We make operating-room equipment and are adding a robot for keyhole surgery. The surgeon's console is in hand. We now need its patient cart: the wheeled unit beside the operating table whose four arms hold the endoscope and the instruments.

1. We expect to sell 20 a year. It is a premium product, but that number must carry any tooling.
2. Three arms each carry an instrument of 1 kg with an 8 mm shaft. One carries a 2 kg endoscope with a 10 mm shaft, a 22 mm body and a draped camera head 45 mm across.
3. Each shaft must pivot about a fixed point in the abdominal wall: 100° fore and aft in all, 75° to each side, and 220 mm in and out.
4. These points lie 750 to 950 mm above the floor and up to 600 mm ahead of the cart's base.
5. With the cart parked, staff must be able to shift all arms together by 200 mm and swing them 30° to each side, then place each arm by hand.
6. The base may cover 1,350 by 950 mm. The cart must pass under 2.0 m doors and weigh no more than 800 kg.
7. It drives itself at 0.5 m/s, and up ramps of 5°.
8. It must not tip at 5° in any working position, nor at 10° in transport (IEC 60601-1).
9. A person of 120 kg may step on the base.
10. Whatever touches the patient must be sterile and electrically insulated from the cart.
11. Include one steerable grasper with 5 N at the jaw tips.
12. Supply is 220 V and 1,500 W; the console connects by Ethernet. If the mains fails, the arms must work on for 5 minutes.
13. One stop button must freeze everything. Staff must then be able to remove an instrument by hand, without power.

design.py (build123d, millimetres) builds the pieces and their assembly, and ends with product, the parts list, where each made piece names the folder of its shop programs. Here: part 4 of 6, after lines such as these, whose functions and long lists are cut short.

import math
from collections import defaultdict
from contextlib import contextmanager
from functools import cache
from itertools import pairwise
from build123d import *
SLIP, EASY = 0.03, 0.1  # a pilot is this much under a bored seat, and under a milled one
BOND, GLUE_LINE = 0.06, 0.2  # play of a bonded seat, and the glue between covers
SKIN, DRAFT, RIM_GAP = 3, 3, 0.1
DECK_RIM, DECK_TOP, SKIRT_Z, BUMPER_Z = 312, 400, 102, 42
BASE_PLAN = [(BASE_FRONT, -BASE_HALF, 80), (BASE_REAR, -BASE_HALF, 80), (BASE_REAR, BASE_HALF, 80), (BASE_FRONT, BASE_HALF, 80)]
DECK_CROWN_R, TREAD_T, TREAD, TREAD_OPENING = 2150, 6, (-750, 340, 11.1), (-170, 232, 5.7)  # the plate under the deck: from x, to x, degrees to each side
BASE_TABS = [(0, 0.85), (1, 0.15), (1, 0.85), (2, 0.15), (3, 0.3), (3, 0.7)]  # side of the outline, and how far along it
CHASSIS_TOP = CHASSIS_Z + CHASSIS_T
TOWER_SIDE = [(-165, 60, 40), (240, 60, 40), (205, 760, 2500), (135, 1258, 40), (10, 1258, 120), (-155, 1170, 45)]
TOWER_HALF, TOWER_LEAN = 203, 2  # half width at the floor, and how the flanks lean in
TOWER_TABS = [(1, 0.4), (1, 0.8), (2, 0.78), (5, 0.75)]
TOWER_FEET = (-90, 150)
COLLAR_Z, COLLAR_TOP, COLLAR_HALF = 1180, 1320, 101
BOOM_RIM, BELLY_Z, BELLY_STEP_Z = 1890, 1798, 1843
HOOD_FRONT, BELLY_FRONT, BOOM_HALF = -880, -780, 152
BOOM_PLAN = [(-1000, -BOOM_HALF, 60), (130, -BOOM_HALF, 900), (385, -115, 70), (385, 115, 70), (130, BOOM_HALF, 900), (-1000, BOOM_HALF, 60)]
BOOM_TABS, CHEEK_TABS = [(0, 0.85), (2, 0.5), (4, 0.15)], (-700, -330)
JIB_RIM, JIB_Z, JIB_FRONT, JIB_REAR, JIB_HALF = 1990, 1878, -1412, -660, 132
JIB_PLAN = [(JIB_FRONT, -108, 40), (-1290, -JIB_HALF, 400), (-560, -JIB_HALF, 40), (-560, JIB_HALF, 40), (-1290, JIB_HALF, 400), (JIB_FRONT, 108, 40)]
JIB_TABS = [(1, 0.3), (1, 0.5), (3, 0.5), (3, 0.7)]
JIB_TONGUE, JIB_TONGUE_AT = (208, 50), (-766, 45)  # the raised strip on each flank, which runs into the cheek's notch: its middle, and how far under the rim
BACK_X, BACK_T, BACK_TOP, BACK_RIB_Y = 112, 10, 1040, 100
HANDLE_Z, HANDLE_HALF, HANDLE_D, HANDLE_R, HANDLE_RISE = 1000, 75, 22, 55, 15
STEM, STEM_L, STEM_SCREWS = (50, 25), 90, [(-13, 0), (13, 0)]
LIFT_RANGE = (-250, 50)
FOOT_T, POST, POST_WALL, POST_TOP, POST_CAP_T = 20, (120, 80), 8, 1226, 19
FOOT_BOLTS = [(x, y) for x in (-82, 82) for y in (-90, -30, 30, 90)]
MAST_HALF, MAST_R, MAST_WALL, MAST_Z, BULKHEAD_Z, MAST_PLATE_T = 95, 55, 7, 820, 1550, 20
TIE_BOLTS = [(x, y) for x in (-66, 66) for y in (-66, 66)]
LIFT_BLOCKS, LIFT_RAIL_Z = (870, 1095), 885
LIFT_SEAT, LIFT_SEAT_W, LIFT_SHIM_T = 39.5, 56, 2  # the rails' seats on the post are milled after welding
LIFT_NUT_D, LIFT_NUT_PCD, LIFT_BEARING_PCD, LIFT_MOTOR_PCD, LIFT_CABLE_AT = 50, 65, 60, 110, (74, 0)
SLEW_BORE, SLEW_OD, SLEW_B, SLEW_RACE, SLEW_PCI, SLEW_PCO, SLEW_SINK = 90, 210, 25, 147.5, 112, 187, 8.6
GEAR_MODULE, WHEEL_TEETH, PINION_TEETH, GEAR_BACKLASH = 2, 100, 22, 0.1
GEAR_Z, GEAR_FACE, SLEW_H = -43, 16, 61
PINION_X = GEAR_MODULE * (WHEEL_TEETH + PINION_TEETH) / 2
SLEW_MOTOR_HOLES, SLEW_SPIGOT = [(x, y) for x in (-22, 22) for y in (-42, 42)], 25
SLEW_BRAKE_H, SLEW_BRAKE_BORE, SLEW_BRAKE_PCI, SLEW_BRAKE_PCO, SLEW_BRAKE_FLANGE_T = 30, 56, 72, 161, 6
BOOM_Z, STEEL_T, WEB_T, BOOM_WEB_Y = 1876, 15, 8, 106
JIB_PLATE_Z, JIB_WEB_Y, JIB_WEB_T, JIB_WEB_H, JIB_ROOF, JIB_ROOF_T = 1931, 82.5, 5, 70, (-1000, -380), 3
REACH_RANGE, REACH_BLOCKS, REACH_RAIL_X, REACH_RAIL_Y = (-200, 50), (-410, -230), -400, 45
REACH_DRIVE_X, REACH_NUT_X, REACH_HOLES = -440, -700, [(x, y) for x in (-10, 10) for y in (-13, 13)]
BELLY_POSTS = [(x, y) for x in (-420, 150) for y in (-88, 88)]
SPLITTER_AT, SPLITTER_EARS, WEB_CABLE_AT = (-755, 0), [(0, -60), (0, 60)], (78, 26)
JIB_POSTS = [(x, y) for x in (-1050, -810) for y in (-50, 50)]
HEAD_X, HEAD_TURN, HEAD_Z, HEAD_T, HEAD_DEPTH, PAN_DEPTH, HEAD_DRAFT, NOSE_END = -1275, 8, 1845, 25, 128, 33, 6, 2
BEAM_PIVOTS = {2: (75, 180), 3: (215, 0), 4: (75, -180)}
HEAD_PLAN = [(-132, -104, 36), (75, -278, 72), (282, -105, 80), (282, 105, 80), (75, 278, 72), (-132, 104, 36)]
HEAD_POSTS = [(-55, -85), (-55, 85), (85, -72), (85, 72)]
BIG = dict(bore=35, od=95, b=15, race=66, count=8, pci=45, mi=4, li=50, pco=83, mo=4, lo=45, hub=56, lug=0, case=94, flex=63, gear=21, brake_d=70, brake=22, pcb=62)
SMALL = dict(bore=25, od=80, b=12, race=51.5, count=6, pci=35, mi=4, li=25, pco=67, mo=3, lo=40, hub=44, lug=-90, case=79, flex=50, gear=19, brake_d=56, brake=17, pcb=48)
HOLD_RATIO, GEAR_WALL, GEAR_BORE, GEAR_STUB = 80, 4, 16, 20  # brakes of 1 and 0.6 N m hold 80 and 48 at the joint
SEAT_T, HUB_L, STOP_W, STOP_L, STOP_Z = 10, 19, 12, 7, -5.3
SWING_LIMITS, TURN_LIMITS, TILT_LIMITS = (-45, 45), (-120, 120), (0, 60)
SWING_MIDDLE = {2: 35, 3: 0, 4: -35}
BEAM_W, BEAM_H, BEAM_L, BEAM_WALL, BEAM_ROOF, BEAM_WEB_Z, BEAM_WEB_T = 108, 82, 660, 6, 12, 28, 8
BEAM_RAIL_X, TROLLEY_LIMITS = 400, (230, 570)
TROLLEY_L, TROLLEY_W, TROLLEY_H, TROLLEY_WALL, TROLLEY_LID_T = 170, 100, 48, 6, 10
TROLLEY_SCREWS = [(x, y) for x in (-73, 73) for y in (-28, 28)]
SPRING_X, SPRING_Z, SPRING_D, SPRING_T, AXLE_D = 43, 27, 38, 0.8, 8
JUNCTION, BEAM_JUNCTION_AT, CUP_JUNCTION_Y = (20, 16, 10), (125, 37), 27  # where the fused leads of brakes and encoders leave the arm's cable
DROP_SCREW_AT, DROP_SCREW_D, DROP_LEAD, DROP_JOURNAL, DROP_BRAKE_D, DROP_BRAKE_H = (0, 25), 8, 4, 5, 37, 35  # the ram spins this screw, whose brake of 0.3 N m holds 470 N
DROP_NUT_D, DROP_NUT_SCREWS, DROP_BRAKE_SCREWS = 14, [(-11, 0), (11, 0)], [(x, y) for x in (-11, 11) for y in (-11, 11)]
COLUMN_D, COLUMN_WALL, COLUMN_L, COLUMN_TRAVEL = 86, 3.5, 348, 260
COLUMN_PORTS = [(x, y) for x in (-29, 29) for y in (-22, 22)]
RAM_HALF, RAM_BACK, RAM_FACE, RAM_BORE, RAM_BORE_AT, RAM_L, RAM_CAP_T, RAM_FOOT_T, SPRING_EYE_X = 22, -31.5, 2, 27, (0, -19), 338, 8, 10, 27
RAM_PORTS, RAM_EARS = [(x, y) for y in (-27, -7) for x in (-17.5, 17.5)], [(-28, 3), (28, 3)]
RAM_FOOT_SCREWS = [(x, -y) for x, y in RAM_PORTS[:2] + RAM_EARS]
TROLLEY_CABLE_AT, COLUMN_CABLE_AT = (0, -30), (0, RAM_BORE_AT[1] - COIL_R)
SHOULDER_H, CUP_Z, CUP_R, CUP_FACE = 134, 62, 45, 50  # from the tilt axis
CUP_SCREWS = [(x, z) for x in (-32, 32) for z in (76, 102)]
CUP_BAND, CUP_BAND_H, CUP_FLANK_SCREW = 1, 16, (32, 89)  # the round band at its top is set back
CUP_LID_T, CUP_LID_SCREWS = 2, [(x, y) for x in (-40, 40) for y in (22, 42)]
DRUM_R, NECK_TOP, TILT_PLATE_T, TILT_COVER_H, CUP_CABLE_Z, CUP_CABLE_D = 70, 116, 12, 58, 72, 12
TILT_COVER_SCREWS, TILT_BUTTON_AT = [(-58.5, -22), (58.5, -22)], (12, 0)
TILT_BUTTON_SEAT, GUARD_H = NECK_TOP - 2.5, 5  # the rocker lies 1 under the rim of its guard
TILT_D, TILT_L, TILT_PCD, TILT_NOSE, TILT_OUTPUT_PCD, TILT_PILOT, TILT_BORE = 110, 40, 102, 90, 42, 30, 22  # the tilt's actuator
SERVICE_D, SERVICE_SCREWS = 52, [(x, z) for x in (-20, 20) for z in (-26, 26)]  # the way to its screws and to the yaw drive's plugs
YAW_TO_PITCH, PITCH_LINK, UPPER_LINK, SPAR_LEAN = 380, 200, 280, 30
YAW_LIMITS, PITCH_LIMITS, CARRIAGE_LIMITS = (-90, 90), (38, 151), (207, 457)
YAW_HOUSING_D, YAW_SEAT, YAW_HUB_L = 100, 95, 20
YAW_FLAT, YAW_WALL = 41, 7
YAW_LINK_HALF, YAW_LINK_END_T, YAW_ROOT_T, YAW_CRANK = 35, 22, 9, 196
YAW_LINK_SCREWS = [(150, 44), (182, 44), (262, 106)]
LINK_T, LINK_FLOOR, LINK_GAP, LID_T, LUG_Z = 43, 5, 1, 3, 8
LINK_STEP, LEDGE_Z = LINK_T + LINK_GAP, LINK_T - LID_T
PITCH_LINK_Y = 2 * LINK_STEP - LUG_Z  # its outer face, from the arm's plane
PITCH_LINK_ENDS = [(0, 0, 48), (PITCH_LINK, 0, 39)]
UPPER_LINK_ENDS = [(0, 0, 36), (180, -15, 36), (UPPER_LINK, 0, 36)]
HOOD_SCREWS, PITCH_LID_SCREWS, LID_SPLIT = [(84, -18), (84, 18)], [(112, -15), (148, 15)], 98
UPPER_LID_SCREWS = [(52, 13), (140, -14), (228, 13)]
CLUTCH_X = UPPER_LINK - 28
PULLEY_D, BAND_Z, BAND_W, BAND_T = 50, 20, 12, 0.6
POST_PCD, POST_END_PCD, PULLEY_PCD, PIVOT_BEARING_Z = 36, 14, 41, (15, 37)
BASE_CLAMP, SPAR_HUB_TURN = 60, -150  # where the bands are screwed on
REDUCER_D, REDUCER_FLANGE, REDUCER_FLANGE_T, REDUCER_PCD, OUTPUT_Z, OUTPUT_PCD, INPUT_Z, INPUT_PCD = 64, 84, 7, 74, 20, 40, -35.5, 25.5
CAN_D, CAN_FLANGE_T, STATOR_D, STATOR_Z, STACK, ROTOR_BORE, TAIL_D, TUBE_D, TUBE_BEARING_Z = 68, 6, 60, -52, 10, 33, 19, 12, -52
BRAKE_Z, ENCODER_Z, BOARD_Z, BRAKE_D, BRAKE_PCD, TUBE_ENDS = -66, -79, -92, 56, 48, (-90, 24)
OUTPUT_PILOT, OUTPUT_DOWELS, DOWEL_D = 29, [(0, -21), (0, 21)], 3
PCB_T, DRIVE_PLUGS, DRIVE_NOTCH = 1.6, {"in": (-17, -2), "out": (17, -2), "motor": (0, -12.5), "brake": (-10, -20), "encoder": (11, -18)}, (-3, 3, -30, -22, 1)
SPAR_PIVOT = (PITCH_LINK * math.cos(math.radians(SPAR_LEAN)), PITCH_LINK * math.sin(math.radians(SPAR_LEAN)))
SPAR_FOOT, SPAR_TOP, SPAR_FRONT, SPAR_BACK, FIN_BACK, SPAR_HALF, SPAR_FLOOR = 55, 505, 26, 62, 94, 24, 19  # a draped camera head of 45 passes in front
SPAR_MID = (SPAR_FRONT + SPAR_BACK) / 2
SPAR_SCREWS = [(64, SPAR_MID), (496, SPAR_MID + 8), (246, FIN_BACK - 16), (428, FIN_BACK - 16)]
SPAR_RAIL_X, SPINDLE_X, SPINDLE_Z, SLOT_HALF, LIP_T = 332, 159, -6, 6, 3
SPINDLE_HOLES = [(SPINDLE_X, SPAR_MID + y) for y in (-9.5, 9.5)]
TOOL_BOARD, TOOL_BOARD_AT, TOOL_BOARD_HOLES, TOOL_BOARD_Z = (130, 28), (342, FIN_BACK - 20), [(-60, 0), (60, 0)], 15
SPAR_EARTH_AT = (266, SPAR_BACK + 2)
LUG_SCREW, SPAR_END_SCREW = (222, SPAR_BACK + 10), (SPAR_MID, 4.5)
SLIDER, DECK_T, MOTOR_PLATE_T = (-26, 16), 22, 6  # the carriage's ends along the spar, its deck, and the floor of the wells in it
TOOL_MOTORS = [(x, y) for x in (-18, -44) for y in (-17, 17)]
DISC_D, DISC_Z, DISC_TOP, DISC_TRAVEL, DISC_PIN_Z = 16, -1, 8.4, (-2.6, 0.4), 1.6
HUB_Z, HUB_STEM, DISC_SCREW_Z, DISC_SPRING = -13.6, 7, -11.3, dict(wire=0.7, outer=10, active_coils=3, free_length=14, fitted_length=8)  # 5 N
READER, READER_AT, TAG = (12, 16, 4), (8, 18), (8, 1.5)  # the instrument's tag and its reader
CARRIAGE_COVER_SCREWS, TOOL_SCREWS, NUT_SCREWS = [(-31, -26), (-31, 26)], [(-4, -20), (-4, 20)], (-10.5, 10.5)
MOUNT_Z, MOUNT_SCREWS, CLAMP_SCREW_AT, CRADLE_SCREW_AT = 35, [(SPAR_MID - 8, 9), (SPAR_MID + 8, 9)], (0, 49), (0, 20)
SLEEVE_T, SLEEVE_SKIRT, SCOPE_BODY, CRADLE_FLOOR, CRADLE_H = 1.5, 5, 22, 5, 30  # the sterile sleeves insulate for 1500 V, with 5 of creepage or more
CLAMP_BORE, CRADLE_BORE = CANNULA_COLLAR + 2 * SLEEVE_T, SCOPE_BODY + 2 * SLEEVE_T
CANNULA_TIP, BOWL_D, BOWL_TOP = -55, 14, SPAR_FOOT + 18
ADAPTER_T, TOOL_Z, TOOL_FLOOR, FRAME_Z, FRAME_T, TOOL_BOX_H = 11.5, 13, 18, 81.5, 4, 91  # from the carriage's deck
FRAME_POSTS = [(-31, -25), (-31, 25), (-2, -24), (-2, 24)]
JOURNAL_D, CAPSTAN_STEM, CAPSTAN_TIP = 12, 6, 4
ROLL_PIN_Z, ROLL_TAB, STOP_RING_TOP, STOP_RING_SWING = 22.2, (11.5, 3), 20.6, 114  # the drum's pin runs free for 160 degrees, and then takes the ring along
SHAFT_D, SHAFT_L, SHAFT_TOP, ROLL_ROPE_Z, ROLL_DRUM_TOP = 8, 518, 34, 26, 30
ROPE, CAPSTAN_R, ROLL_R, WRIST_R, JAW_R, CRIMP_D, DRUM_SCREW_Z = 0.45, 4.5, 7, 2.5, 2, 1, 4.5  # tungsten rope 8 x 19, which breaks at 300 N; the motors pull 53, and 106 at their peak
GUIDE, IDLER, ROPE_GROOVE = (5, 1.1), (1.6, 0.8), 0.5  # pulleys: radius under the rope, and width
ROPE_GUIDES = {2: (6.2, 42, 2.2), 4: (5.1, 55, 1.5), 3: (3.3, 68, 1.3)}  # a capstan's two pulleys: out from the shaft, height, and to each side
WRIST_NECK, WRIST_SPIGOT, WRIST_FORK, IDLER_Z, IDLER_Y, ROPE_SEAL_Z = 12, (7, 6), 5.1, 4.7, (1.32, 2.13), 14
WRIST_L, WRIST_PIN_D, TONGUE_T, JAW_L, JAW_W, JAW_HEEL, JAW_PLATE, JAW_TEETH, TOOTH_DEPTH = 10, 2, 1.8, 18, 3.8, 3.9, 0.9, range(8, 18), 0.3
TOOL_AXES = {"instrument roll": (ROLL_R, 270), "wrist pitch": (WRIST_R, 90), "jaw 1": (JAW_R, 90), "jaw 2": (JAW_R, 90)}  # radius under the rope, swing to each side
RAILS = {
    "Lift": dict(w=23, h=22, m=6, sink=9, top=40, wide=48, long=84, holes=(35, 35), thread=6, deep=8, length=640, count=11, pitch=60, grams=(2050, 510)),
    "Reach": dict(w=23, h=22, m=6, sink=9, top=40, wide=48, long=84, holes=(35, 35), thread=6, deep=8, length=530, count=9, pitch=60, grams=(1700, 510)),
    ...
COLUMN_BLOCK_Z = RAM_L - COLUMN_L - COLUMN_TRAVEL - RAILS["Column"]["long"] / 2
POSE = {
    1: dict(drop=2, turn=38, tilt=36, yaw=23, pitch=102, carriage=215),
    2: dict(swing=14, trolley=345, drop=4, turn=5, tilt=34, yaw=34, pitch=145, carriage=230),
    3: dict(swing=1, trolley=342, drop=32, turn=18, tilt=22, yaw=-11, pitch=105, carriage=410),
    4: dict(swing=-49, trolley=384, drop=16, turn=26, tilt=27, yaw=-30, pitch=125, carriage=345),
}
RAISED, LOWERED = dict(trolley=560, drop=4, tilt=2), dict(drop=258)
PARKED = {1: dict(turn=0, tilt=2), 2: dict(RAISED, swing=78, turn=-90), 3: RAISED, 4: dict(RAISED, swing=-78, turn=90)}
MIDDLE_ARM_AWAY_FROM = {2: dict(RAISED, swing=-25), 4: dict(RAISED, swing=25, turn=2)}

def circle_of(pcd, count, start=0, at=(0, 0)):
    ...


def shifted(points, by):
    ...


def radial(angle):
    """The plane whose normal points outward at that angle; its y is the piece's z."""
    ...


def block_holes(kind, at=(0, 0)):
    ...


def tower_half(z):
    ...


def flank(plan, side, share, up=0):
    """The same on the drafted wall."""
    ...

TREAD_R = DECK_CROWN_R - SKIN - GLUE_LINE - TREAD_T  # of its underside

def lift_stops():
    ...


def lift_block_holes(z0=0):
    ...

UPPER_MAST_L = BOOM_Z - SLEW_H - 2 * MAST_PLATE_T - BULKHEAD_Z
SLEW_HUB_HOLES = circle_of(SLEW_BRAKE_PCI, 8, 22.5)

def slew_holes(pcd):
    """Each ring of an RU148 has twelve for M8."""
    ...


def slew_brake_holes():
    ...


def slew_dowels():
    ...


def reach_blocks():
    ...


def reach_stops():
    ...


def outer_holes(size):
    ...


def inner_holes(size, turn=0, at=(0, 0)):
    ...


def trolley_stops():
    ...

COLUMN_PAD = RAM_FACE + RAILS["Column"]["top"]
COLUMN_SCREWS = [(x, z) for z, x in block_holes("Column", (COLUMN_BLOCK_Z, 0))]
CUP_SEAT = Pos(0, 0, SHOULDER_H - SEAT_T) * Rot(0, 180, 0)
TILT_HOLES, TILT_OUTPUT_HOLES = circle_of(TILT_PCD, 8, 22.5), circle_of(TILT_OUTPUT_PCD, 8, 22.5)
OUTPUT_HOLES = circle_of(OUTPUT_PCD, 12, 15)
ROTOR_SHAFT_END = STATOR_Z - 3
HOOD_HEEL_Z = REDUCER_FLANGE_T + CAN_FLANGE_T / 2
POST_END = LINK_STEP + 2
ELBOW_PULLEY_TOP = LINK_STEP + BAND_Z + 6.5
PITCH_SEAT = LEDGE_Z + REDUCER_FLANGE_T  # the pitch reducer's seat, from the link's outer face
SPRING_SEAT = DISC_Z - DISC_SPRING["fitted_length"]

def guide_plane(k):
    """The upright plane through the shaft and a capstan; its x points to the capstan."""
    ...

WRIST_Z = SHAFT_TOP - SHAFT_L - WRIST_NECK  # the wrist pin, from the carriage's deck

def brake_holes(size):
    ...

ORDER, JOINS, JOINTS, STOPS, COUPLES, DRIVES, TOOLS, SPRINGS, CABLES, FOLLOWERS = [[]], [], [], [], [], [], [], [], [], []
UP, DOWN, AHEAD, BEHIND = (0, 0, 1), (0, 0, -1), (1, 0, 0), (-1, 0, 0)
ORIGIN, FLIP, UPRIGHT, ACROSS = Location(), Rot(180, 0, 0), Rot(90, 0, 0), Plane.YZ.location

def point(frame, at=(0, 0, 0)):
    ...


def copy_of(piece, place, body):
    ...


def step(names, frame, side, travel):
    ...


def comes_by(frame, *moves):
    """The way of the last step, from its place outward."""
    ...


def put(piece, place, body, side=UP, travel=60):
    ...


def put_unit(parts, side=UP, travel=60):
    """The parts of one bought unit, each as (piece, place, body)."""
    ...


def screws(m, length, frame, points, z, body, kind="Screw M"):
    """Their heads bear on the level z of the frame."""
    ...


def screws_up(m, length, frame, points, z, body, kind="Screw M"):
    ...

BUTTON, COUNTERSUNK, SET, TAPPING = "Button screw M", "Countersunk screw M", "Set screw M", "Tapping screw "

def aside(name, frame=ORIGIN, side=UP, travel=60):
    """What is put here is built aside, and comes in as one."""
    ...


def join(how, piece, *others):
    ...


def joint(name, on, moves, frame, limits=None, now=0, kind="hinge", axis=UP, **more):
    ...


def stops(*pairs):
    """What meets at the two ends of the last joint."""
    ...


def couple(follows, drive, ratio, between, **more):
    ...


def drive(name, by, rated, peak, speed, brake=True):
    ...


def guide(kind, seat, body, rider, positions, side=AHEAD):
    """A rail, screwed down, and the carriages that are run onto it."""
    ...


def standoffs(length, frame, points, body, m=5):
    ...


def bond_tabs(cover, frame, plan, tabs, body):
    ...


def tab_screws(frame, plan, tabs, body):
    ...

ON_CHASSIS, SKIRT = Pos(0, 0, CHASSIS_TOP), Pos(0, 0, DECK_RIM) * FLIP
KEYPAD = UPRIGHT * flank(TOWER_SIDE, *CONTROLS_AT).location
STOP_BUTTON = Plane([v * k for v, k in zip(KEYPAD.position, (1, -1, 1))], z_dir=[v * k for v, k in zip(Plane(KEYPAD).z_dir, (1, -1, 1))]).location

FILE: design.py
def build_lift():
    with aside("post", travel=900):
        foot, post = put("Post foot", ON_CHASSIS, "base"), put("Post", ORIGIN, "base")
        join("weld", post, foot, put("Post cap", Pos(0, 0, POST_TOP), "base"))  # MIG fillets
        for side in (1, -1):
            seat = Plane((0, side * LIFT_SEAT, LIFT_RAIL_Z), x_dir=UP, z_dir=(0, side, 0)).location
            _, upper, lower = guide("Lift", seat, "base", "mast", [z - LIFT_RAIL_Z for z in LIFT_BLOCKS[::-1]], BEHIND)
        ends = screws(8, 8, UPRIGHT, lift_stops(), LIFT_SEAT, "base")
    screws(12, 40, ON_CHASSIS, FOOT_BOLTS, FOOT_T, "base")
    bulkhead, on_post = Pos(0, 0, BULKHEAD_Z), Pos(0, 0, POST_TOP + POST_CAP_T)
    shoulder, above = bulkhead * Pos(0, 0, -28), bulkhead * Pos(0, 0, MAST_PLATE_T)
    screw, nut = put_unit([("Lift screw", shoulder, "lift screw"), ("Lift nut", on_post, "base")], UP, 150)
    screws(8, 25, on_post, circle_of(LIFT_NUT_PCD, 4, 45), 12, "base")
    put("Lower mast", Pos(0, 0, MAST_Z), "mast", UP, 800)
    for angle in (90, 270):
        put("Lift shim", radial(angle).location * Pos(0, MAST_Z, LIFT_SEAT + RAILS["Lift"]["top"]), "mast", (0, -1, 0), 330)
        screws(6, 22, radial(angle).location, lift_block_holes(), MAST_HALF, "mast")
    with aside("bulkhead", travel=100):
        put("Bulkhead", bulkhead, "mast")
        put("Bulkhead grommet", bulkhead * Pos(*LIFT_CABLE_AT), "mast")
        put_unit([("Lift bearing outer ring", shoulder, "mast"), ("Lift bearing inner ring", shoulder, "lift screw")], DOWN)
        screws_up(6, 40, shoulder, circle_of(LIFT_BEARING_PCD, 4, 45), 0, "mast")
    put("Lift lock nut", bulkhead, "lift screw")
    put("Lift key", shoulder, "lift screw", AHEAD, 10)
    motor = put_unit([("Lift motor", above, "mast"), ("Lift motor output", above, "lift screw")])
    join("press", screw, motor[1])  # the key carries the torque
    screws(6, 25, above, circle_of(LIFT_MOTOR_PCD, 4, 45), 10, "mast")
    put("Upper mast", above, "mast", UP, 230)
    put("Mast cap", above * Pos(0, 0, UPPER_MAST_L), "mast")
    screws(12, 300, above, TIE_BOLTS, UPPER_MAST_L + MAST_PLATE_T, "mast")  # tightened with the mast run right down, where the nut centres the bulkhead
    joint("lift", "base", "mast", Pos(0, 0, LIFT_BLOCKS[0]), LIFT_RANGE, kind="slide")
    stops((lower, ends[0]), (upper, ends[1]))
    joint("lift screw", "mast", "lift screw", shoulder)
    couple("lift screw", "lift", 360 / 5, (screw, nut), unit=True)
    drive("lift", motor, 6000, 12000, 25)


def close_base():
    for side, name in ((1, "Far"), (-1, "Near")):
        place = Rot(-90 * side, 0, 0)
        with aside(f"{name.lower()} tower shell", travel=1700):
            shell = put(f"{name} tower shell", place, "base")
            feet = [ON_CHASSIS * Pos(x, side * tower_half(CHASSIS_TOP), 0) * Rot(0, 0, 90 - 90 * side) for x in TOWER_FEET]
            join("glue", shell, *[put("Tower foot", foot, "base", (0, 1, 0)) for foot in feet])
            if side > 0:
                bond_tabs(shell, UPRIGHT, TOWER_SIDE, TOWER_TABS, "base")
                put("Stop button", STOP_BUTTON, "base")
                put("Stop button nut", STOP_BUTTON * Pos(0, 0, -SKIN) * FLIP, "base", UP, 50)
            else:
                put("Keypad", KEYPAD, "base")
                put("Keypad nut", KEYPAD * Pos(0, 0, -SKIN) * FLIP, "base", UP, 50)
        for foot in feet:
            screws(6, 16, foot, [(0, 21)], 8, "base")
    tab_screws(UPRIGHT, TOWER_SIDE, TOWER_TABS, "base")
    join("glue", "Far tower shell-1", put("Collar", Pos(0, 0, COLLAR_Z), "base", UP, 700))
    with aside("deck", travel=1600):
        deck = put("Deck", Pos(0, 0, DECK_RIM), "base")
        join("glue", deck, put("Tread plate", Pos(0, 0, DECK_TOP - DECK_CROWN_R + TREAD_R), "base", DOWN, 100))  # elastic adhesive
        bond_tabs(deck, SKIRT, BASE_PLAN, BASE_TABS, "base")
    tab_screws(SKIRT, BASE_PLAN, BASE_TABS, "base")
    for side, name in ((1, "Far"), (-1, "Near")):
        join("glue", f"{name} tower shell-1", put(f"{name} tower panel", Rot(-90 * side, 0, 0) * Pos(0, 0, TOWER_HALF) * Rot(side * TOWER_LEAN, 0, 0), "base"))
    stem = Pos(BACK_X + BACK_T, 0, HANDLE_Z)
    with aside("handle", side=AHEAD, travel=100):
        join("weld", put("Handle stem", stem * ACROSS, "base"), put("Handle", stem * Pos(STEM_L - 13, 0, 0) * Rot(0, -HANDLE_RISE, 0), "base"))  # TIG, all round
    screws(10, 100, stem * ACROSS, STEM_SCREWS, STEM_L, "base")


def slew_drive(name, plate, frame, upper, lower, turn, sense):
    """Bearing, gear motor and pinion on the upper plate of a slewing joint."""
    low, motor, ratio = frame * Pos(0, 0, -SLEW_B), frame * Pos(PINION_X, 0, STEEL_T), WHEEL_TEETH / PINION_TEETH
    mesh = Rot(0, 0, 180 / PINION_TEETH - turn * ratio)
    join("press", plate, *[put("Slew dowel", frame * Pos(*at, -10), upper, DOWN) for at in slew_dowels()])
    put_unit([("Slew bearing outer ring", low, upper), ("Slew bearing inner ring", low * Rot(0, 0, turn), lower)], DOWN)
    screws_up(8, 30, low, slew_holes(SLEW_PCO), SLEW_SINK, upper)
    case, shaft = put_unit([("Slew motor", motor, upper), ("Slew motor shaft", motor * mesh, f"{name} pinion")], UP, 120)
    screws(6, 20, motor, SLEW_MOTOR_HOLES, 8, upper)
    pinion = put("Slew pinion", frame * Pos(PINION_X, 0, GEAR_Z) * mesh, f"{name} pinion", DOWN)
    put("End washer", frame * Pos(PINION_X, 0, GEAR_Z - 2), f"{name} pinion", DOWN)
    screws_up(5, 12, frame, [(PINION_X, 0)], GEAR_Z - 2, f"{name} pinion", BUTTON)
    joint(name, *(lower, upper)[::sense], low, (-45, 45) if sense > 0 else (-90, 90), turn)
    joint(f"{name} pinion", upper, f"{name} pinion", motor)
    couple(f"{name} pinion", name, sense * ratio, (pinion, pinion.replace("pinion", "wheel")))
    drive(name, (case, shaft), 200, 230, 10)  # the drive limits the peak to what the pinion's teeth bear


def slew_brake(frame, wheel, upper, lower):
    """Screws the wheel on, and locks the joint past its gears."""
    screws(8, 70, wheel, slew_holes(SLEW_PCI), -SLEW_SINK, lower)
    put_unit([("Slew brake", frame, upper), ("Slew brake hub", wheel, lower)], UP, 120)
    screws(6, 35, wheel, SLEW_HUB_HOLES, SLEW_BRAKE_H - 7, lower)
    screws(5, 16, frame, slew_brake_holes(), STEEL_T + SLEW_BRAKE_FLANGE_T, upper)


def weldment(name, frame, web_y, web_t, body):
    plate = put(f"{name} plate", frame, body)
    webs = [put(f"{name} web", frame * Pos(0, side * web_y + web_t / 2, STEEL_T) * UPRIGHT, body, (0, 1, 0)) for side in (-1, 1)]
    join("weld", plate, *webs)  # MIG fillets
    return plate, webs


BOOM, JIB, HEAD = Pos(0, 0, BOOM_Z), Pos(0, 0, JIB_PLATE_Z), Pos(HEAD_X, 0, HEAD_Z) * Rot(0, 0, HEAD_TURN)
REACH_AXIS = Pos(0, 0, JIB_PLATE_Z - 20)


def build_boom():
    put("Slew wheel", BOOM, "mast")
    with aside("boom", travel=100):
        plate, _ = weldment("Boom", BOOM, BOOM_WEB_Y, WEB_T, "boom")
        put("Web grommet", BOOM * Pos(0, WEB_T / 2 - BOOM_WEB_Y, STEEL_T) * UPRIGHT * Pos(*WEB_CABLE_AT), "boom")
        slew_drive("boom swing", plate, BOOM, "boom", "mast", 0, 1)
        case, screw, nut = put_unit([("Reach drive", REACH_AXIS * Pos(REACH_DRIVE_X, 0, 0) * Rot(0, 0, 180), "boom"),
                                     ("Reach screw", REACH_AXIS * Pos(REACH_DRIVE_X, 0, 0) * Rot(0, 0, 180), "reach screw"), ("Reach nut", REACH_AXIS * Pos(REACH_NUT_X, 0, 0), "jib")])
        screws_up(5, 25, BOOM, shifted(REACH_HOLES, (REACH_DRIVE_X, 0)), 0, "boom")
        with aside("jib", travel=120):
            plate, webs = weldment("Jib", JIB, JIB_WEB_Y, JIB_WEB_T, "jib")
            join("weld", put("Jib roof", JIB * Pos(0, 0, STEEL_T + JIB_WEB_H), "jib"), *webs)
            for side in (-1, 1):
                _, front, rear = guide("Reach", JIB * Pos(REACH_RAIL_X, side * REACH_RAIL_Y, 0) * FLIP, "jib", "boom", [x - REACH_RAIL_X for x in REACH_BLOCKS])
            ends = screws_up(8, 8, JIB, reach_stops(), 0, "jib")
            put("Bus splitter", JIB * Pos(*SPLITTER_AT, STEEL_T), "jib", UP, 100)
            screws(5, 16, JIB, shifted(SPLITTER_EARS, SPLITTER_AT), STEEL_T + 4, "jib")
            joint("boom reach", "boom", "jib", JIB * Pos(REACH_BLOCKS[0], 0, 0), REACH_RANGE, kind="slide", axis=BEHIND)
            stops((ends[0], front), (ends[1], rear))
            slew_drive("head turn", plate, JIB * Pos(HEAD_X, 0, 0), "jib", "head", HEAD_TURN, -1)
        screws_up(6, 22, BOOM, [p for at in reach_blocks() for p in block_holes("Reach", at)], 0, "boom")
        screws(5, 25, JIB, shifted(REACH_HOLES, (REACH_NUT_X, 0)), STEEL_T, "jib")
        standoffs(30, BOOM * FLIP, BELLY_POSTS[:2], "boom")
        standoffs(75, BOOM * FLIP, BELLY_POSTS[2:], "boom")
        with aside("belly", side=DOWN, travel=120):
            bond_tabs(put("Boom belly", Pos(0, 0, BOOM_RIM) * FLIP, "boom"), Pos(0, 0, BOOM_RIM), BOOM_PLAN, BOOM_TABS + cheek_tabs(), "boom")
        screws_up(5, 12, ORIGIN, BELLY_POSTS[:2], BELLY_STEP_Z, "boom", BUTTON)
        screws_up(5, 12, ORIGIN, BELLY_POSTS[2:], BELLY_Z, "boom", BUTTON)
    slew_brake(BOOM, BOOM, "boom", "mast")
    joint("reach screw", "boom", "reach screw", REACH_AXIS * Pos(REACH_DRIVE_X, 0, 0), axis=AHEAD)
    couple("reach screw", "boom reach", 360 / 4, (screw, nut), unit=True)
    drive("boom reach", (case, screw), 600, 1200, 30)
    wheel = HEAD * Pos(0, 0, HEAD_T + SLEW_H)
    put("Slew wheel", wheel, "head", DOWN)
    standoffs(50, JIB * FLIP, JIB_POSTS, "jib")
    shell = Pos(0, 0, JIB_RIM) * FLIP
    put("Jib shell", shell, "jib")
    comes_by(ORIGIN, (0, 0, -18), (-800, 0, 0))
    screws_up(5, 12, ORIGIN, JIB_POSTS, JIB_Z, "jib", BUTTON)
    put("Head plate", HEAD, "head", DOWN)
    slew_brake(JIB * Pos(HEAD_X, 0, 0), wheel, "jib", "head")
    with aside("jib top"):
        bond_tabs(put("Jib top", Pos(0, 0, JIB_RIM), "jib"), shell, JIB_PLAN, JIB_TABS, "jib")
    tab_screws(shell, JIB_PLAN, JIB_TABS, "jib")
    join("glue", "Jib shell-1", put("Jib face", front_wall(JIB_FRONT, JIB_RIM, DRAFT, GLUE_LINE / 2), "jib"))
    along = (JIB_TONGUE_AT[0] - JIB_PLAN[1][0]) / (JIB_PLAN[2][0] - JIB_PLAN[1][0])
    for place in ((1, along), (3, 1 - along)):
        join("glue", "Jib shell-1", put("Jib tongue", shell * flank(JIB_PLAN, *place, JIB_TONGUE_AT[1]).location * Pos(0, 0, GLUE_LINE / 2), "jib"))
    put("Boom hood", Pos(0, 0, BOOM_RIM), "boom", UP, 200)
    for side in (-1, 1):
        put("Boom cheek", Pos(0, side * BOOM_HALF, BOOM_RIM) * Rot(90 + side * DRAFT, 0, 0) * Pos(0, 0, -SKIN * (side < 0)), "boom", (0, 0, -side))
    tab_screws(Pos(0, 0, BOOM_RIM), BOOM_PLAN, BOOM_TABS + cheek_tabs(), "boom")


def front_wall(x, z, draft, glue):
    """Where a pad is glued on, from the rim of a cover that hangs under it."""
    return Plane((x, 0, z), x_dir=(0, -1, 0), z_dir=BEHIND).location * Rot(draft, 0, 0) * Pos(0, 0, glue)


def cheek_tabs():
    shares = [(x - BOOM_PLAN[0][0]) / (BOOM_PLAN[1][0] - BOOM_PLAN[0][0]) for x in CHEEK_TABS]
    return [(0, share) for share in shares] + [(4, 1 - share) for share in shares]


def braked_joint(name, kind, size, seat, outer_body, hub, inner_body):
    """Crossed roller ring, and a friction brake behind a strain wave gear that the hand drives backward. It holds at any angle, and without power a firm push on the arm slips it."""
    rotor, back = f"{name} rotor", seat * Pos(0, 0, size["b"] + size["gear"])
    put_unit([(f"{kind} bearing outer ring", seat, outer_body), (f"{kind} bearing inner ring", hub, inner_body)], UP, 80)
    flexspline = put(f"{kind} flexspline", hub, inner_body, UP, 80)
    screws(size["mi"], size["li"], hub, inner_holes(size), size["b"] + GEAR_WALL, inner_body)
    _, generator = put_unit([(f"{kind} gear case", seat, outer_body), (f"{kind} gear input", seat, rotor)], UP, 80)
    screws(size["mo"], size["lo"], back, outer_holes(size), 0, outer_body)
    brake = put_unit([(f"{kind} brake", back, outer_body), (f"{kind} brake hub", back, rotor)], UP, 80)
    screws(3, size["brake"] + 3, back, brake_holes(size), size["brake"], outer_body)
    join("glue", generator, brake[1])  # retaining compound
    joint(rotor, outer_body, rotor, back)
    couple(rotor, name, -HOLD_RATIO, (generator, flexspline), unit=True)
    return brake


def ball_bearing(kind, place, outer_body, inner_body, side=UP, travel=30):
    return put_unit([(f"{kind} bearing outer ring", place, outer_body), (f"{kind} bearing inner ring", place, inner_body)], side, travel)


def drive_module(name, seat, output, body, driven, sense, side):
    """One yaw or pitch drive. It is bonded and its encoder is set on the bench, and it comes out of the arm as a whole."""
    rotor = f"{name} rotor"
    with aside(f"{name} drive", seat, side, 150):
        _, flange, generator = put_unit([("Reducer", seat, body), ("Reducer output", output, driven), ("Wave generator", seat, rotor)])
        with aside(f"{name} tube", seat, UP, 120):
            bush, tube = put("Tube bush", output, driven), put("Cable tube", output, driven, DOWN, 30)
        with aside(f"{name} shaft", seat, DOWN, 70):
            shaft = put("Rotor shaft", seat, rotor)
            outer, inner = ball_bearing("Thin", seat * Pos(0, 0, TUBE_BEARING_Z), rotor, driven)
        screws_up(3, 25, seat, circle_of(INPUT_PCD, 3), ROTOR_SHAFT_END, rotor)
        magnets = put("Rotor", seat, rotor, DOWN)
        with aside(f"{name} stator", seat, DOWN, 100):
            can, stator = put("Motor housing", seat, body), put("Stator", seat, body)
        _, brake_disc = put_unit([("Motor brake", seat, body), ("Motor brake disc", seat, rotor)], DOWN)
        _, fast, slow = put_unit([("Encoder", seat, body), ("Rotor encoder ring", seat, rotor), ("Output encoder ring", output, driven)], DOWN)
        put("Drive board", seat * Pos(0, 0, BOARD_Z) * Rot(0, 180, 0), body)
        screws_up(3, 35, seat, circle_of(BRAKE_PCD, 3, 90), BOARD_Z - PCB_T, body)
    join("glue", shaft, outer, magnets, brake_disc, fast)  # retaining compound
    join("glue", can, stator)
    join("glue", bush, flange)
    join("press", bush, tube)
    join("glue", tube, inner, slow)
    joint(rotor, body, rotor, seat)
    couple(rotor, name, -100 * sense, (generator, flange), unit=True)
    drive(name, (stator, magnets), 24, 48, 60)  # 1.9 A, and the bridge's 3.8 A


def dowels(piece, frame, points, z, body):
    join("press", piece, *[put("Pulley dowel", frame * Pos(*at, z), body, UP, 14) for at in points])


def pivot_post(link, x, body):
    post = put("Pivot post", link * Pos(x, 0, 0), body)
    screws_up(4, 12, link, circle_of(POST_PCD, 4, 45, (x, 0)), 0, body, BUTTON)
    return post


def band_set(band, link, body, hub, carried, pulley, place, fixed, clamp):
    """A band, screwed to its two pulleys. The hub with its bearings belongs to the next link."""
    wheel = put("Hub pulley", hub, carried)
    dowels(wheel, hub, circle_of(PULLEY_PCD, 2), LINK_STEP - 7, carried)
    for z in PIVOT_BEARING_Z:
        put_unit([("Pivot bearing outer ring", hub * Pos(0, 0, z), carried), ("Pivot bearing inner ring", hub * Pos(0, 0, z), body)])
        if z == PIVOT_BEARING_Z[0]:
            put("Bearing spacer", hub, carried)
    loop = put(band, link * Pos(0, 0, BAND_Z), body)
    other = step([copy_of(pulley, place, fixed)], link, UP, 60)[0]
    for frame, owner in ((hub * radial(90).location * Pos(0, BAND_Z, 0), carried), (place * clamp, fixed)):
        screws(4, 5, frame, [(0, 0)], PULLEY_D / 2 + BAND_T, owner, BUTTON)
    return wheel, other, loop


class Arm:
    """The frames of one arm in its pose, and the names of its bodies."""

    def __init__(self, n):
        self.n, self.pose = n, POSE[n]
        pose = self.pose
        if n in BEAM_PIVOTS:
            pivot = HEAD * Pos(*BEAM_PIVOTS[n], -HUB_L)
            self.swing_hub = pivot * Rot(0, 0, SWING_MIDDLE[n]) * FLIP
            self.beam = pivot * Rot(0, 0, pose["swing"]) * Pos(0, 0, SEAT_T - BEAM_H)
            self.lid = self.beam * Pos(pose["trolley"], 0, BEAM_WEB_Z - RAILS["Beam"]["top"] - TROLLEY_LID_T)
        self.hanger = self("trolley") if n in BEAM_PIVOTS else "head"
        self.column = (self.lid if n in BEAM_PIVOTS else HEAD) * Pos(0, 0, -TROLLEY_H)
        self.ram = self.column * Pos(0, 0, -COLUMN_L - pose["drop"])
        self.foot = self.ram * Pos(0, 0, -RAM_FOOT_T - 1 - SEAT_T) * FLIP
        self.shoulder = self.ram * Pos(0, 0, -RAM_FOOT_T - 1 - SHOULDER_H) * Rot(0, 0, 180 + pose["turn"])
        self.drum = self.shoulder * radial(90).location * Pos(0, 0, CUP_FACE)
        self.tilt = self.shoulder * Rot(0, pose["tilt"], 0)
        self.yaw = self.tilt * Rot(pose["yaw"], 0, 0)
        self.yaw_seat, self.yaw_output = (frame * Pos(YAW_SEAT, 0, 0) * ACROSS for frame in (self.tilt, self.yaw))
        root = self.yaw * UPRIGHT * Pos(YAW_TO_PITCH, 0, -PITCH_LINK_Y)
        self.pitch = root * Rot(0, 0, pose["pitch"])
        self.pitch_seat, self.pitch_output = (frame * Pos(0, 0, PITCH_SEAT) * FLIP for frame in (self.pitch, root))
        self.upper = self.pitch * Pos(PITCH_LINK, 0, LINK_STEP) * Rot(0, 0, -pose["pitch"])
        self.spar = self.yaw * UPRIGHT * Pos(YAW_TO_PITCH + UPPER_LINK, 0, 0) * Rot(0, 0, pose["pitch"] - SPAR_LEAN)
        self.carriage = self.spar * Pos(pose["carriage"], 0, 0) * ACROSS
        self.deck = self.carriage * Pos(0, 0, SLIDER[1])

    def __call__(self, name):
        return f"arm {self.n} {name}"

    def way_cleared(self, own=LOWERED):
        poses = PARKED | {3: MIDDLE_ARM_AWAY_FROM.get(self.n, RAISED)} | {self.n: own}
        return {f"arm {n} {axis}": value - POSE[n][axis] for n, pose in poses.items() for axis, value in pose.items()}


def build_beam(arm):
    body, seat = arm("beam"), arm.beam * Pos(0, 0, BEAM_H - SEAT_T) * FLIP
    hub = put("Joint hub", arm.swing_hub, "head")
    with aside(body, side=DOWN):
        beam = put("Beam", arm.beam, body)
        rail, block = guide("Beam", arm.beam * Pos(BEAM_RAIL_X, 0, BEAM_WEB_Z) * FLIP, body, arm.hanger, [arm.pose["trolley"] - BEAM_RAIL_X])
        ends = screws_up(6, 8, arm.beam, trolley_stops(), BEAM_WEB_Z, body)
        join("glue", beam, put("Beam cap", arm.beam * Pos(BEAM_L, 0, 0) * ACROSS, body))
        join("glue", beam, put("Brake junction", arm.beam * Pos(*BEAM_JUNCTION_AT, BEAM_WEB_Z) * FLIP, body))
        with aside(arm("trolley lid"), side=DOWN):
            put("Trolley lid", arm.lid, arm.hanger)
            put("Trolley grommet", arm.lid * Pos(*TROLLEY_CABLE_AT), arm.hanger)
        screws_up(5, 12, arm.lid, block_holes("Beam"), 3, arm.hanger)
    brake = braked_joint(arm("swing"), "Large", BIG, seat, body, arm.swing_hub, "head")
    joint(arm("swing"), "head", body, seat, SWING_LIMITS, arm.pose["swing"] - SWING_MIDDLE[arm.n], axis=DOWN, holds_by=brake, after=arm.way_cleared())
    stops((beam, hub), (beam, hub))
    joint(arm("trolley"), body, arm.hanger, arm.lid, TROLLEY_LIMITS, arm.pose["trolley"], "slide", AHEAD, holds_by=[rail, block], after=arm.way_cleared())
    stops((block, ends[0]), (block, ends[1]))


def build_column(arm):
    body, cap_place = arm("ram"), arm.ram * Pos(0, 0, RAM_L)
    put("Ram", arm.ram, body)
    seat = arm.ram * Plane((0, RAM_FACE, RAM_L / 2), x_dir=UP, z_dir=(0, 1, 0)).location
    _, block = guide("Column", seat, body, arm.hanger, [COLUMN_BLOCK_Z + COLUMN_L + arm.pose["drop"] - RAM_L / 2])
    cap = put("Ram cap", cap_place, body)
    screws(5, 16, cap_place, RAM_PORTS, RAM_CAP_T - 4, body)
    rotor, floor, nut_place = arm("drop screw"), arm.column * Pos(*DROP_SCREW_AT, TROLLEY_WALL), cap_place * Pos(*DROP_SCREW_AT, RAM_CAP_T)
    spindle = put_unit([("Drop screw", floor, rotor), ("Drop nut", nut_place, body)], UP, 300)
    screws(3, 10, nut_place, DROP_NUT_SCREWS, 4, body)
    for angle in (0, 180):  # each through the eye of a balance spring
        screws(4, 8, cap_place * radial(angle).location, [(0, RAM_CAP_T / 2)], SPRING_EYE_X + SPRING_T, body, BUTTON)
    column = put("Column", arm.column, arm.hanger, UP, 400)
    screws(5, 10, arm.column * radial(90).location, COLUMN_SCREWS, COLUMN_PAD + 5, arm.hanger, BUTTON)
    trolley = put("Trolley", arm.column, arm.hanger)
    screws(5, 20, arm.column, COLUMN_PORTS, TROLLEY_WALL, arm.hanger)
    put("Column grommet", arm.column * Pos(*COLUMN_CABLE_AT), arm.hanger)
    lock = put_unit([("Drop brake", floor, arm.hanger), ("Drop brake hub", floor, rotor)])
    screws(3, 40, floor, DROP_BRAKE_SCREWS, DROP_BRAKE_H, arm.hanger)
    put("Nut M5", floor * Pos(0, 0, DROP_BRAKE_H + 0.5), rotor, UP, 10)
    for x in (-SPRING_X, SPRING_X):
        spool = arm.column * Pos(x, 0, SPRING_Z) * UPRIGHT
        put("Balance spring", spool, arm.hanger, (0, 1, 0))
        join("press", trolley, put("Spring axle", spool * Pos(0, 0, -TROLLEY_W / 2), arm.hanger, UP, TROLLEY_W + 10))
    foot = put("Ram foot", arm.foot, body)
    screws(5, 20, arm.foot, RAM_FOOT_SCREWS, -SEAT_T - 6.5, body)
    joint(arm("drop"), arm.hanger, body, arm.ram, (0, COLUMN_TRAVEL), arm.pose["drop"], "slide", DOWN, holds_by=lock, after=arm.way_cleared({}))
    stops((foot, column), (cap, block))
    joint(rotor, arm.hanger, rotor, floor)
    couple(rotor, arm("drop"), 360 / DROP_LEAD, spindle, unit=True)
    cup = put("Turn cup", arm.shoulder, arm("shoulder"), DOWN)
    brake = braked_joint(arm("turn"), "Small", SMALL, arm.shoulder * CUP_SEAT, arm("shoulder"), arm.foot, body)
    lid = arm.shoulder * Pos(0, 0, CUP_Z + CUP_LID_T) * Rot(0, 180, 0)
    with aside(arm("cup lid"), side=DOWN):
        join("glue", put("Turn cup lid", lid, arm("shoulder")), put("Brake junction", arm.shoulder * Pos(0, CUP_JUNCTION_Y, CUP_Z + CUP_LID_T) * Rot(0, 0, 90), arm("shoulder")))
    screws(3, 8, lid, CUP_LID_SCREWS, CUP_LID_T, arm("shoulder"), COUNTERSUNK)
    put("End screw", arm.shoulder * radial(0).location * Pos(*CUP_FLANK_SCREW, CUP_R), arm("shoulder"), UP, 8)
    joint(arm("turn"), body, arm("shoulder"), arm.foot, TURN_LIMITS, arm.pose["turn"], axis=DOWN, holds_by=brake, after=arm.way_cleared())
    stops((cup, foot), (cup, foot))

def build_shoulder(arm):
    body, unit, link = arm("shoulder"), arm("yaw unit"), arm("yaw link")
    housing = arm.tilt * Rot(0, 90, 0)
    opening = housing * radial(270).location
    put("Tilt plate", arm.drum, body)
    screws(6, 25, arm.drum, CUP_SCREWS, TILT_PLATE_T, body)
    actuator = put_unit([("Tilt drive", arm.drum, body), ("Tilt drive output", arm.drum * Rot(0, 0, arm.pose["tilt"]), unit)])
    screws(4, 50, arm.drum, TILT_HOLES, TILT_PLATE_T + TILT_L, body)
    put("Yaw housing", housing, unit, (0, -1, 0), 120)
    screws(5, 16, opening, TILT_OUTPUT_HOLES, YAW_WALL - YAW_FLAT, unit)
    cover = arm.drum * Pos(0, 0, TILT_PLATE_T)
    with aside(arm("tilt cover"), cover):
        join("glue", put("Tilt cover", cover, body), put("Tilt button", cover * Plane.ZX.location * Pos(*TILT_BUTTON_AT, TILT_BUTTON_SEAT), body))
    screws(4, 40, arm.drum, TILT_COVER_SCREWS, TILT_PLATE_T + 30, body)
    # The arm's weight hangs on the tilt, so it is never let free: the rocker on its cover runs it, but only with the clutch button held and no cannula in the clamp
    joint(arm("tilt"), body, unit, arm.drum, TILT_LIMITS, arm.pose["tilt"], after=arm.way_cleared())
    drive(arm("tilt"), actuator, 87, 217, 10)
    joint(arm("yaw"), unit, link, arm.yaw_seat, YAW_LIMITS, arm.pose["yaw"], after=arm.way_cleared())
    drive_module(arm("yaw"), arm.yaw_seat, arm.yaw_output, unit, link, 1, UP)
    screws(3, 20, arm.yaw_seat, circle_of(REDUCER_PCD, 6, 30), REDUCER_FLANGE_T, unit)
    put("Service lid", opening * Pos(0, 0, YAW_FLAT), unit)
    screws(3, 8, opening, SERVICE_SCREWS, YAW_FLAT + CUP_LID_T, unit, COUNTERSUNK)
    with aside(arm("yaw hub"), arm.yaw_output):
        dowels(put("Yaw hub", arm.yaw_output, link), arm.yaw_output, OUTPUT_DOWELS, OUTPUT_Z + YAW_HUB_L - 6, link)
    with aside(link, arm.yaw, AHEAD):
        put("Upper yaw link", arm.yaw, link)
        put("Lower yaw link", arm.yaw, link, DOWN)
        screws_up(4, 35, arm.yaw, YAW_LINK_SCREWS, 10 - YAW_LINK_HALF, link)
    screws(3, 35, arm.yaw_output, OUTPUT_HOLES, OUTPUT_Z + YAW_HUB_L + YAW_ROOT_T, link)


def build_parallelogram(arm):
    base, first, second, spar = arm("yaw link"), arm("pitch link"), arm("upper link"), arm("spar")
    elbow, knuckle = arm.pitch * Pos(PITCH_LINK, 0, 0), arm.upper * Pos(UPPER_LINK, 0, 0)
    joint(arm("pitch"), base, first, arm.pitch_seat * FLIP, PITCH_LIMITS, arm.pose["pitch"], after=arm.way_cleared())
    with aside(first, arm.pitch):
        put("Pitch link", arm.pitch, first)
        post = pivot_post(arm.pitch, PITCH_LINK, first)
        dowels(post, elbow, circle_of(POST_END_PCD, 2), POST_END - 6, first)
        with aside(arm("first band"), arm.pitch):
            hub, pulley, band = band_set("Pitch band", arm.pitch, first, arm.upper * Pos(0, 0, -LINK_STEP), second,
                                         "Base pulley", arm.pitch_output, base, radial(BASE_CLAMP).location * Pos(0, PITCH_SEAT - BAND_Z, 0))
            dowels(pulley, arm.pitch_output, OUTPUT_DOWELS, PITCH_SEAT + LINK_GAP - 6, base)
        drive_module(arm("pitch"), arm.pitch_seat, arm.pitch_output, first, base, -1, DOWN)
        screws_up(3, 20, arm.pitch_seat, circle_of(REDUCER_PCD, 6, 30), -CAN_FLANGE_T, first)
        for piece, holes in (("Pitch link lid", PITCH_LID_SCREWS), ("Pitch hood", HOOD_SCREWS)):
            put(piece, arm.pitch * Pos(0, 0, LEDGE_Z), first, UP, 120)
            screws(3, 10, arm.pitch, holes, LINK_T, first, COUNTERSUNK)
        screws(3, 8, arm.pitch * radial(180).location, [(0, LEDGE_Z + HOOD_HEEL_Z)], PITCH_LINK_ENDS[0][2] - 3.4, first, BUTTON)
    screws(3, 50, arm.pitch_output, OUTPUT_HOLES, PITCH_SEAT + LINK_GAP + YAW_LINK_END_T - 6, base)
    joint(arm("elbow"), first, second, arm.upper)
    couple(arm("elbow"), arm("pitch"), -1, (hub, pulley), belt=band)
    with aside(second, arm.upper):
        link = put("Upper link", arm.upper, second)
        pivot_post(arm.upper, UPPER_LINK, second)
        join("glue", link, put("Clutch button", arm.upper * radial(90).location * Pos(-CLUTCH_X, LINK_T / 2, UPPER_LINK_ENDS[0][2]), second))
    screws(4, 12, arm.upper, circle_of(PULLEY_PCD, 4, 45), LINK_FLOOR, second)
    with aside(arm("second band"), arm.upper):
        hub, pulley, band = band_set("Upper band", arm.upper, second, arm.spar * Pos(*SPAR_PIVOT, LUG_Z - LINK_STEP) * Rot(0, 0, SPAR_HUB_TURN), spar,
                                     "Elbow pulley", elbow, first, radial(90).location * Pos(0, LINK_STEP + BAND_Z, 0))
    screws(3, 30, elbow, circle_of(POST_END_PCD, 4, 45), ELBOW_PULLEY_TOP, first)
    put("Post retainer", knuckle, second)
    screws(3, 8, knuckle, circle_of(POST_END_PCD, 4, 45), POST_END + 3, second)
    put("Upper link lid", arm.upper * Pos(0, 0, LEDGE_Z), second)
    screws(3, 10, arm.upper, UPPER_LID_SCREWS, LINK_T, second, COUNTERSUNK)
    joint(arm("spar pivot"), second, spar, knuckle * Pos(0, 0, LINK_STEP))
    couple(arm("spar pivot"), arm("elbow"), -1, (hub, pulley), belt=band)


def rope_ratio(radius):
    return round((CAPSTAN_R + ROPE / 2) / (radius + ROPE / 2), 3)


def build_tool_disc(name, axis):
    with aside(name, axis, UP, 30):
        hub = put("Disc hub", axis, name)
        spring = put("Disc spring", axis * Pos(0, 0, SPRING_SEAT), name)
        put("Tool disc", axis, name)
        join("press", hub, put("Disc pin", axis * radial(90).location * Pos(0, DISC_PIN_Z, -7), name, UP, 20))
    screws(2.5, 6, axis * radial(90).location, [(0, DISC_SCREW_Z)], 7, name, SET)
    SPRINGS.append({"copy": spring, "from": [name, point(axis, (0, 0, SPRING_SEAT))], "to": [name, point(axis, (0, 0, DISC_Z))]})


def build_carriage(arm):
    body, floor = arm("carriage"), MOTOR_PLATE_T - DECK_T
    carriage = put("Carriage", arm.carriage, body)
    for k, (at, (radius, swing)) in enumerate(zip(TOOL_MOTORS if arm.n > 1 else (), TOOL_AXES.values()), 1):
        name, axis = arm(f"disc {k}"), arm.deck * Pos(*at) * Rot(0, 0, 180 * (at[1] < 0))
        face = axis * Pos(0, 0, -DECK_T)
        motor = put_unit([("Tool motor", face, body), ("Tool motor shaft", face, name)], DOWN)
        screws(2, 10, axis, circle_of(12, 2), floor, body)
        build_tool_disc(name, axis)
        turn = math.ceil(swing / rope_ratio(radius))
        other_jaw_open = {3: {arm("disc 4"): -turn}, 4: {arm("disc 3"): turn}}
        joint(name, body, name, face, (-turn, turn), **({"after": other_jaw_open[k]} if k in other_jaw_open else {}))
        drive(name, motor, 0.25, 0.5, 180)
    put("Carriage cover", arm.deck * Pos(0, 0, -DECK_T), body, DOWN, 90)
    screws(2.9, 13, arm.deck, CARRIAGE_COVER_SCREWS, floor, body, TAPPING)
    if arm.n == 1:
        put("Camera cradle", arm.deck, body)
        screws(3, 10, arm.deck, TOOL_SCREWS, CRADLE_FLOOR, body)
        put("Scope sleeve", arm.deck, body, UP, 130)
        put("Thumb screw", arm.deck * radial(180).location * Pos(*CRADLE_SCREW_AT, CRADLE_BORE / 2 - EASY + 6), body, UP, 10)
    else:
        join("glue", carriage, put("Tag reader", arm.deck * Pos(*READER_AT, -READER[2]), body, UP, 10))


def build_spar(arm):
    body, slider, rotor = arm("spar"), arm("carriage"), arm("insertion screw")
    spindle, nut_at = arm.spar * Pos(SPINDLE_X, SPAR_MID, SPINDLE_Z), (SPAR_MID, SPINDLE_Z)
    track = arm.spar * Pos(SPAR_RAIL_X, SPAR_MID, SPAR_FLOOR) * FLIP
    with aside(body, arm.spar):
        spar = put("Spar", arm.spar, body)
        guide("Spar", track, body, slider, [arm.pose["carriage"] - SPAR_RAIL_X])
        comes_by(arm.spar, (SPINDLE_X - 5 - arm.pose["carriage"], 0, 0), (0, 0, -40))
        with aside(slider, arm.spar, DOWN):
            build_carriage(arm)
            case, screw, nut = put_unit([("Insertion drive", spindle, body), ("Insertion screw", spindle, rotor), ("Insertion nut", arm.carriage * Pos(*nut_at, SLIDER[0]), slider)], BEHIND, 330)
            screws_up(3, 10, arm.carriage, shifted([(x, 0) for x in NUT_SCREWS], nut_at), SLIDER[0] - 4, slider)
            comes_by(arm.spar, (-11, 0, 0), (0, 0, -80))
        screws_up(3, 40, arm.spar, SPINDLE_HOLES, -17, body)
        screws_up(3, 25, arm.spar, block_holes("Spar", (arm.pose["carriage"], SPAR_MID)), -16, slider, BUTTON)
        board = arm.spar * Pos(*TOOL_BOARD_AT, TOOL_BOARD_Z) * FLIP
        put("Tool board", board, body)
        screws(3, 8, board, TOOL_BOARD_HOLES, PCB_T, body)
        screws_up(4, 5, arm.spar, [SPAR_EARTH_AT], SPAR_FLOOR, body, BUTTON)
        join("glue", spar, put("Slot lip", arm.spar * Pos(0, 0, SLOT_HALF - LIP_T), body, DOWN))
        with aside(arm("spar cover"), arm.spar, DOWN):
            join("glue", put("Spar cover", arm.spar, body), put("Slot lip", arm.spar * Pos(0, 0, -SLOT_HALF), body))
        screws_up(3, 25, arm.spar, SPAR_SCREWS, 6 - SPAR_HALF, body)
        put("End screw", arm.spar * ACROSS * Pos(*SPAR_END_SCREW, SPAR_TOP), body, UP, 8)
        with aside(arm("clamp"), arm.spar * ACROSS, DOWN):
            join("glue", put("Cannula clamp", arm.spar * ACROSS, body), put("Cannula sensor", arm.spar * ACROSS * ACROSS * Pos(*CLAMP_SCREW_AT, CLAMP_BORE / 2), body, DOWN, 45))
        screws_up(4, 25, arm.spar * ACROSS, MOUNT_SCREWS, MOUNT_Z + 5, body)
        sleeve = put("Cannula sleeve", arm.spar * ACROSS, body, UP, 25)
        if arm.n == 3:
            cannula = put("Cannula", arm.spar * ACROSS, body, UP, SPAR_FOOT - CANNULA_TIP + 15)
            join("clamp", cannula, sleeve)
            join("press", cannula, put("Cannula seal", arm.spar * ACROSS * Pos(0, 0, BOWL_TOP), body, UP, 12))
        put("Thumb screw", arm.spar * ACROSS * UPRIGHT * Pos(*CLAMP_SCREW_AT, (CLAMP_BORE - EASY) / 2 + 6), body, UP, 10)
    screws(4, 12, arm.spar, circle_of(PULLEY_PCD, 4, 45 + SPAR_HUB_TURN, SPAR_PIVOT), LUG_Z + LINK_FLOOR, body)
    put("Lug cap", arm.spar * Pos(0, 0, SPAR_HALF), body)
    screws(3, 12, arm.spar, [LUG_SCREW], SPAR_HALF + 5, body, BUTTON)
    carriage = f"Carriage-{arm.n}"
    joint(arm("insertion"), body, slider, arm.carriage * Pos(SPAR_MID, 0, 0), [-x for x in CARRIAGE_LIMITS[::-1]], -arm.pose["carriage"], "slide", DOWN,
          after=arm.way_cleared())
    stops((carriage, spar), (carriage, spar))
    joint(rotor, body, rotor, spindle, axis=AHEAD)
    couple(rotor, arm("insertion"), 360 / 2, (screw, nut), unit=True)
    drive(arm("insertion"), (case, screw), 60, 150, 100)
    TOOLS.append({"on": carriage, "at": point(arm.deck), "payload_kg": 2 if arm.n == 1 else 1})


def build_adapter(arm):
    body = arm("carriage")
    with aside(arm("sterile adapter"), arm.deck, UP, 110):
        adapter = put("Sterile adapter", arm.deck, body)
        for k, at in enumerate(TOOL_MOTORS, 1):
            put("Adapter disc", arm.deck * Pos(*at), arm(f"disc {k}"))
        join("glue", adapter, put("Adapter lid", arm.deck, body))
    join("snap", f"Carriage-{arm.n}", adapter)
    return adapter


def jaw_place(wrist, k):
    return wrist * Rot(0, 0, 180 * (k - 1)) * Pos(0, 0, -WRIST_L) * Rot(0, 90, 0)


def build_wrist(wrist, body):
    clevis = put("Wrist base", wrist, body)
    join("press", clevis, put("Rope seal", wrist * Pos(0, 0, ROPE_SEAL_Z), body, UP, 10))
    put("Idler spacer", wrist * Pos(0, 0, IDLER_Z) * UPRIGHT, body, AHEAD, 10)
    with aside("wrist", wrist, DOWN):
        link = put("Wrist link", wrist, "wrist")
        put("Wrist ring", wrist * UPRIGHT, "wrist", (0, 1, 0), 10)
        for k in (1, 2):
            put("Jaw", jaw_place(wrist, k), f"jaw {k}", (0, 1, 0), 10)
        join("press", link, put("Jaw pin", jaw_place(wrist, 1) * Pos(0, 0, -3), "wrist"))
    for z in (0, IDLER_Z):
        axle = wrist * Pos(0, 0, z) * UPRIGHT
        for y in (*IDLER_Y, *[-y for y in IDLER_Y]):
            put("Wrist idler", axle * Pos(0, 0, y), body, AHEAD, 10)
        join("press", clevis, put("Wrist pin", axle * Pos(0, 0, -SHAFT_D / 2), body))
    return clevis


def rope_level(k):
    return ROPE_GUIDES[k][1] + GUIDE[0] + ROPE / 2 if k in ROPE_GUIDES else ROLL_ROPE_Z


def build_instrument(arm, adapter):
    """It is strung and tensioned on the bench, and latches onto the adapter as a whole."""
    body, shaft_body, wrist = arm("carriage"), "instrument shaft", arm.deck * Pos(0, 0, WRIST_Z)
    with aside("instrument", arm.deck, UP, SHAFT_L + 45):
        base = put("Instrument base", arm.deck, body)
        join("glue", base, put("Instrument tag", arm.deck * Pos(*READER_AT, TOOL_Z), body, DOWN, 10))
        with aside("instrument shaft", arm.deck, DOWN, 40):
            clevis = build_wrist(wrist, shaft_body)
            shaft = put("Instrument shaft", arm.deck, shaft_body)
        join("glue", base, ball_bearing("Roll", arm.deck * Pos(0, 0, TOOL_Z + 1), body, shaft_body)[0])
        stop = put("Stop ring", arm.deck, "roll stop")
        with aside("roll drum", arm.deck, UP, 30):
            roll_drum, pin = put("Roll drum", arm.deck, shaft_body), put("Roll pin", arm.deck * radial(180).location * Pos(0, ROLL_PIN_Z, SHAFT_D / 2 + 0.2), shaft_body, UP, 10)
        join("press", roll_drum, pin)
        join("glue", shaft, clevis, roll_drum)
        for k, at in enumerate(TOOL_MOTORS, 1):
            axis, turning = arm.deck * Pos(*at), arm(f"disc {k}")
            join("glue", base, ball_bearing("Thin", axis * Pos(0, 0, TOOL_Z + 1), body, turning)[0])
            put("Capstan", axis, turning)
            for turn, side in ((Rot(0, 180, 0), DOWN), (ORIGIN, UP)):
                drum = axis * Pos(0, 0, rope_level(k)) * Rot(0, 0, 180 * (at[1] < 0)) * turn
                put("Rope drum", drum, turning, side, 80)
                screws(2.5, 4, drum * radial(90).location, [(0, DRUM_SCREW_Z)], (CAPSTAN_STEM - SLIP) / 2 + 4, turning, SET)
        with aside("instrument frame", arm.deck, UP, 90):
            frame = put("Instrument frame", arm.deck, body)
            join("glue", frame, ball_bearing("Roll", arm.deck * Pos(0, 0, ROLL_DRUM_TOP), body, shaft_body, DOWN)[0])
            for k, at in enumerate(TOOL_MOTORS, 1):
                join("glue", frame, ball_bearing("Tip", arm.deck * Pos(*at, FRAME_Z), body, arm(f"disc {k}"), DOWN)[0])
            for k, (out, z, apart) in ROPE_GUIDES.items():
                axle = arm.deck * guide_plane(k).location * Pos(out, z, 0)
                step([copy_of("Guide pulley", axle * Pos(0, 0, side * apart), body) for side in (-1, 1)], axle, AHEAD, 18)
                join("glue", frame, put("Rope guide", axle * Pos(0, 0, -5), body, DOWN if TOOL_MOTORS[k - 1][1] > 0 else UP, 17))
        screws_up(2.9, 13, arm.deck, FRAME_POSTS, TOOL_Z + 2.5, body, TAPPING)
        join("glue", frame, put("Flush tube", arm.deck, body, UP, SHAFT_L + 60))
        case = put("Instrument box", arm.deck, body, UP, 90)
        screws(2.9, 13, arm.deck, FRAME_POSTS[:2], TOOL_BOX_H, body, TAPPING)
    join("snap", adapter, case)
    joint("instrument roll", body, shaft_body, arm.deck * Pos(0, 0, TOOL_FLOOR))
    joint("roll stop", body, "roll stop", arm.deck * Pos(0, 0, TOOL_FLOOR), (-STOP_RING_SWING, STOP_RING_SWING))
    stops((stop, base), (stop, base))
    FOLLOWERS.append({"joint": "roll stop", "between": [stop, pin], "pushed": True})
    joint("wrist pitch", shaft_body, "wrist", wrist * UPRIGHT)
    for k in (1, 2):
        joint(f"jaw {k}", "wrist", f"jaw {k}", jaw_place(wrist, 1))
    # A jaw's two runs pass on opposite sides of the wrist pin, so that pitch keeps the loop's length. It turns the jaw, which the controller takes off
    for k, (name, (radius, _)) in enumerate(TOOL_AXES.items(), 1):
        COUPLES.append({"follows": name, "drive": arm(f"disc {k}"), "ratio": rope_ratio(radius), "cable": True})


def build_arm(arm):
    with aside(arm("whole"), side=DOWN, travel=20):
        build_column(arm)
        build_shoulder(arm)
        build_parallelogram(arm)
        build_spar(arm)
        adapter = build_adapter(arm) if arm.n > 1 else None
        if arm.n == 3:
            build_instrument(arm, adapter)
    screws_up(6, 50, arm.column, TROLLEY_SCREWS, 7, arm.hanger)
    comes_by(arm.column, (0, 0, -120), (0, 150 if arm.n == 2 else -150, 0))


def close_head():
    below = HEAD * FLIP
    for x, y in HEAD_POSTS:
        standoffs(HEAD_DEPTH - SKIN, below, [(x, y)], "head")
        comes_by(below, (0, 0, 130), (0, math.copysign(400, y), 0))
    with aside("head nose", HEAD, BEHIND, 250):
        join("glue", put("Head nose", below, "head"), put("Head face", HEAD * front_wall(HEAD_PLAN[0][0], 0, HEAD_DRAFT, GLUE_LINE), "head"))
    put("Head pan", below, "head")
    comes_by(HEAD, (0, 0, -60), (400, 0, 0))
    screws(5, 12, below, HEAD_POSTS, HEAD_DEPTH, "head", BUTTON)


# ======== Cables
MAINS, POWER, TRUNK, AXIS_CABLE, ARM_CABLE, TOOL_CABLE, BUS_CABLE, CLUTCH_LEAD, LEAD = 7, 9, 12, 6, 6.5, 3, 2.5, 1.1, 1.5
TOOL_FLEX = 0.3  # the one flat cable, by its thickness


def on(body, frame, *points):
    return [(body, (frame * Pos(*at)).position) for at in points]
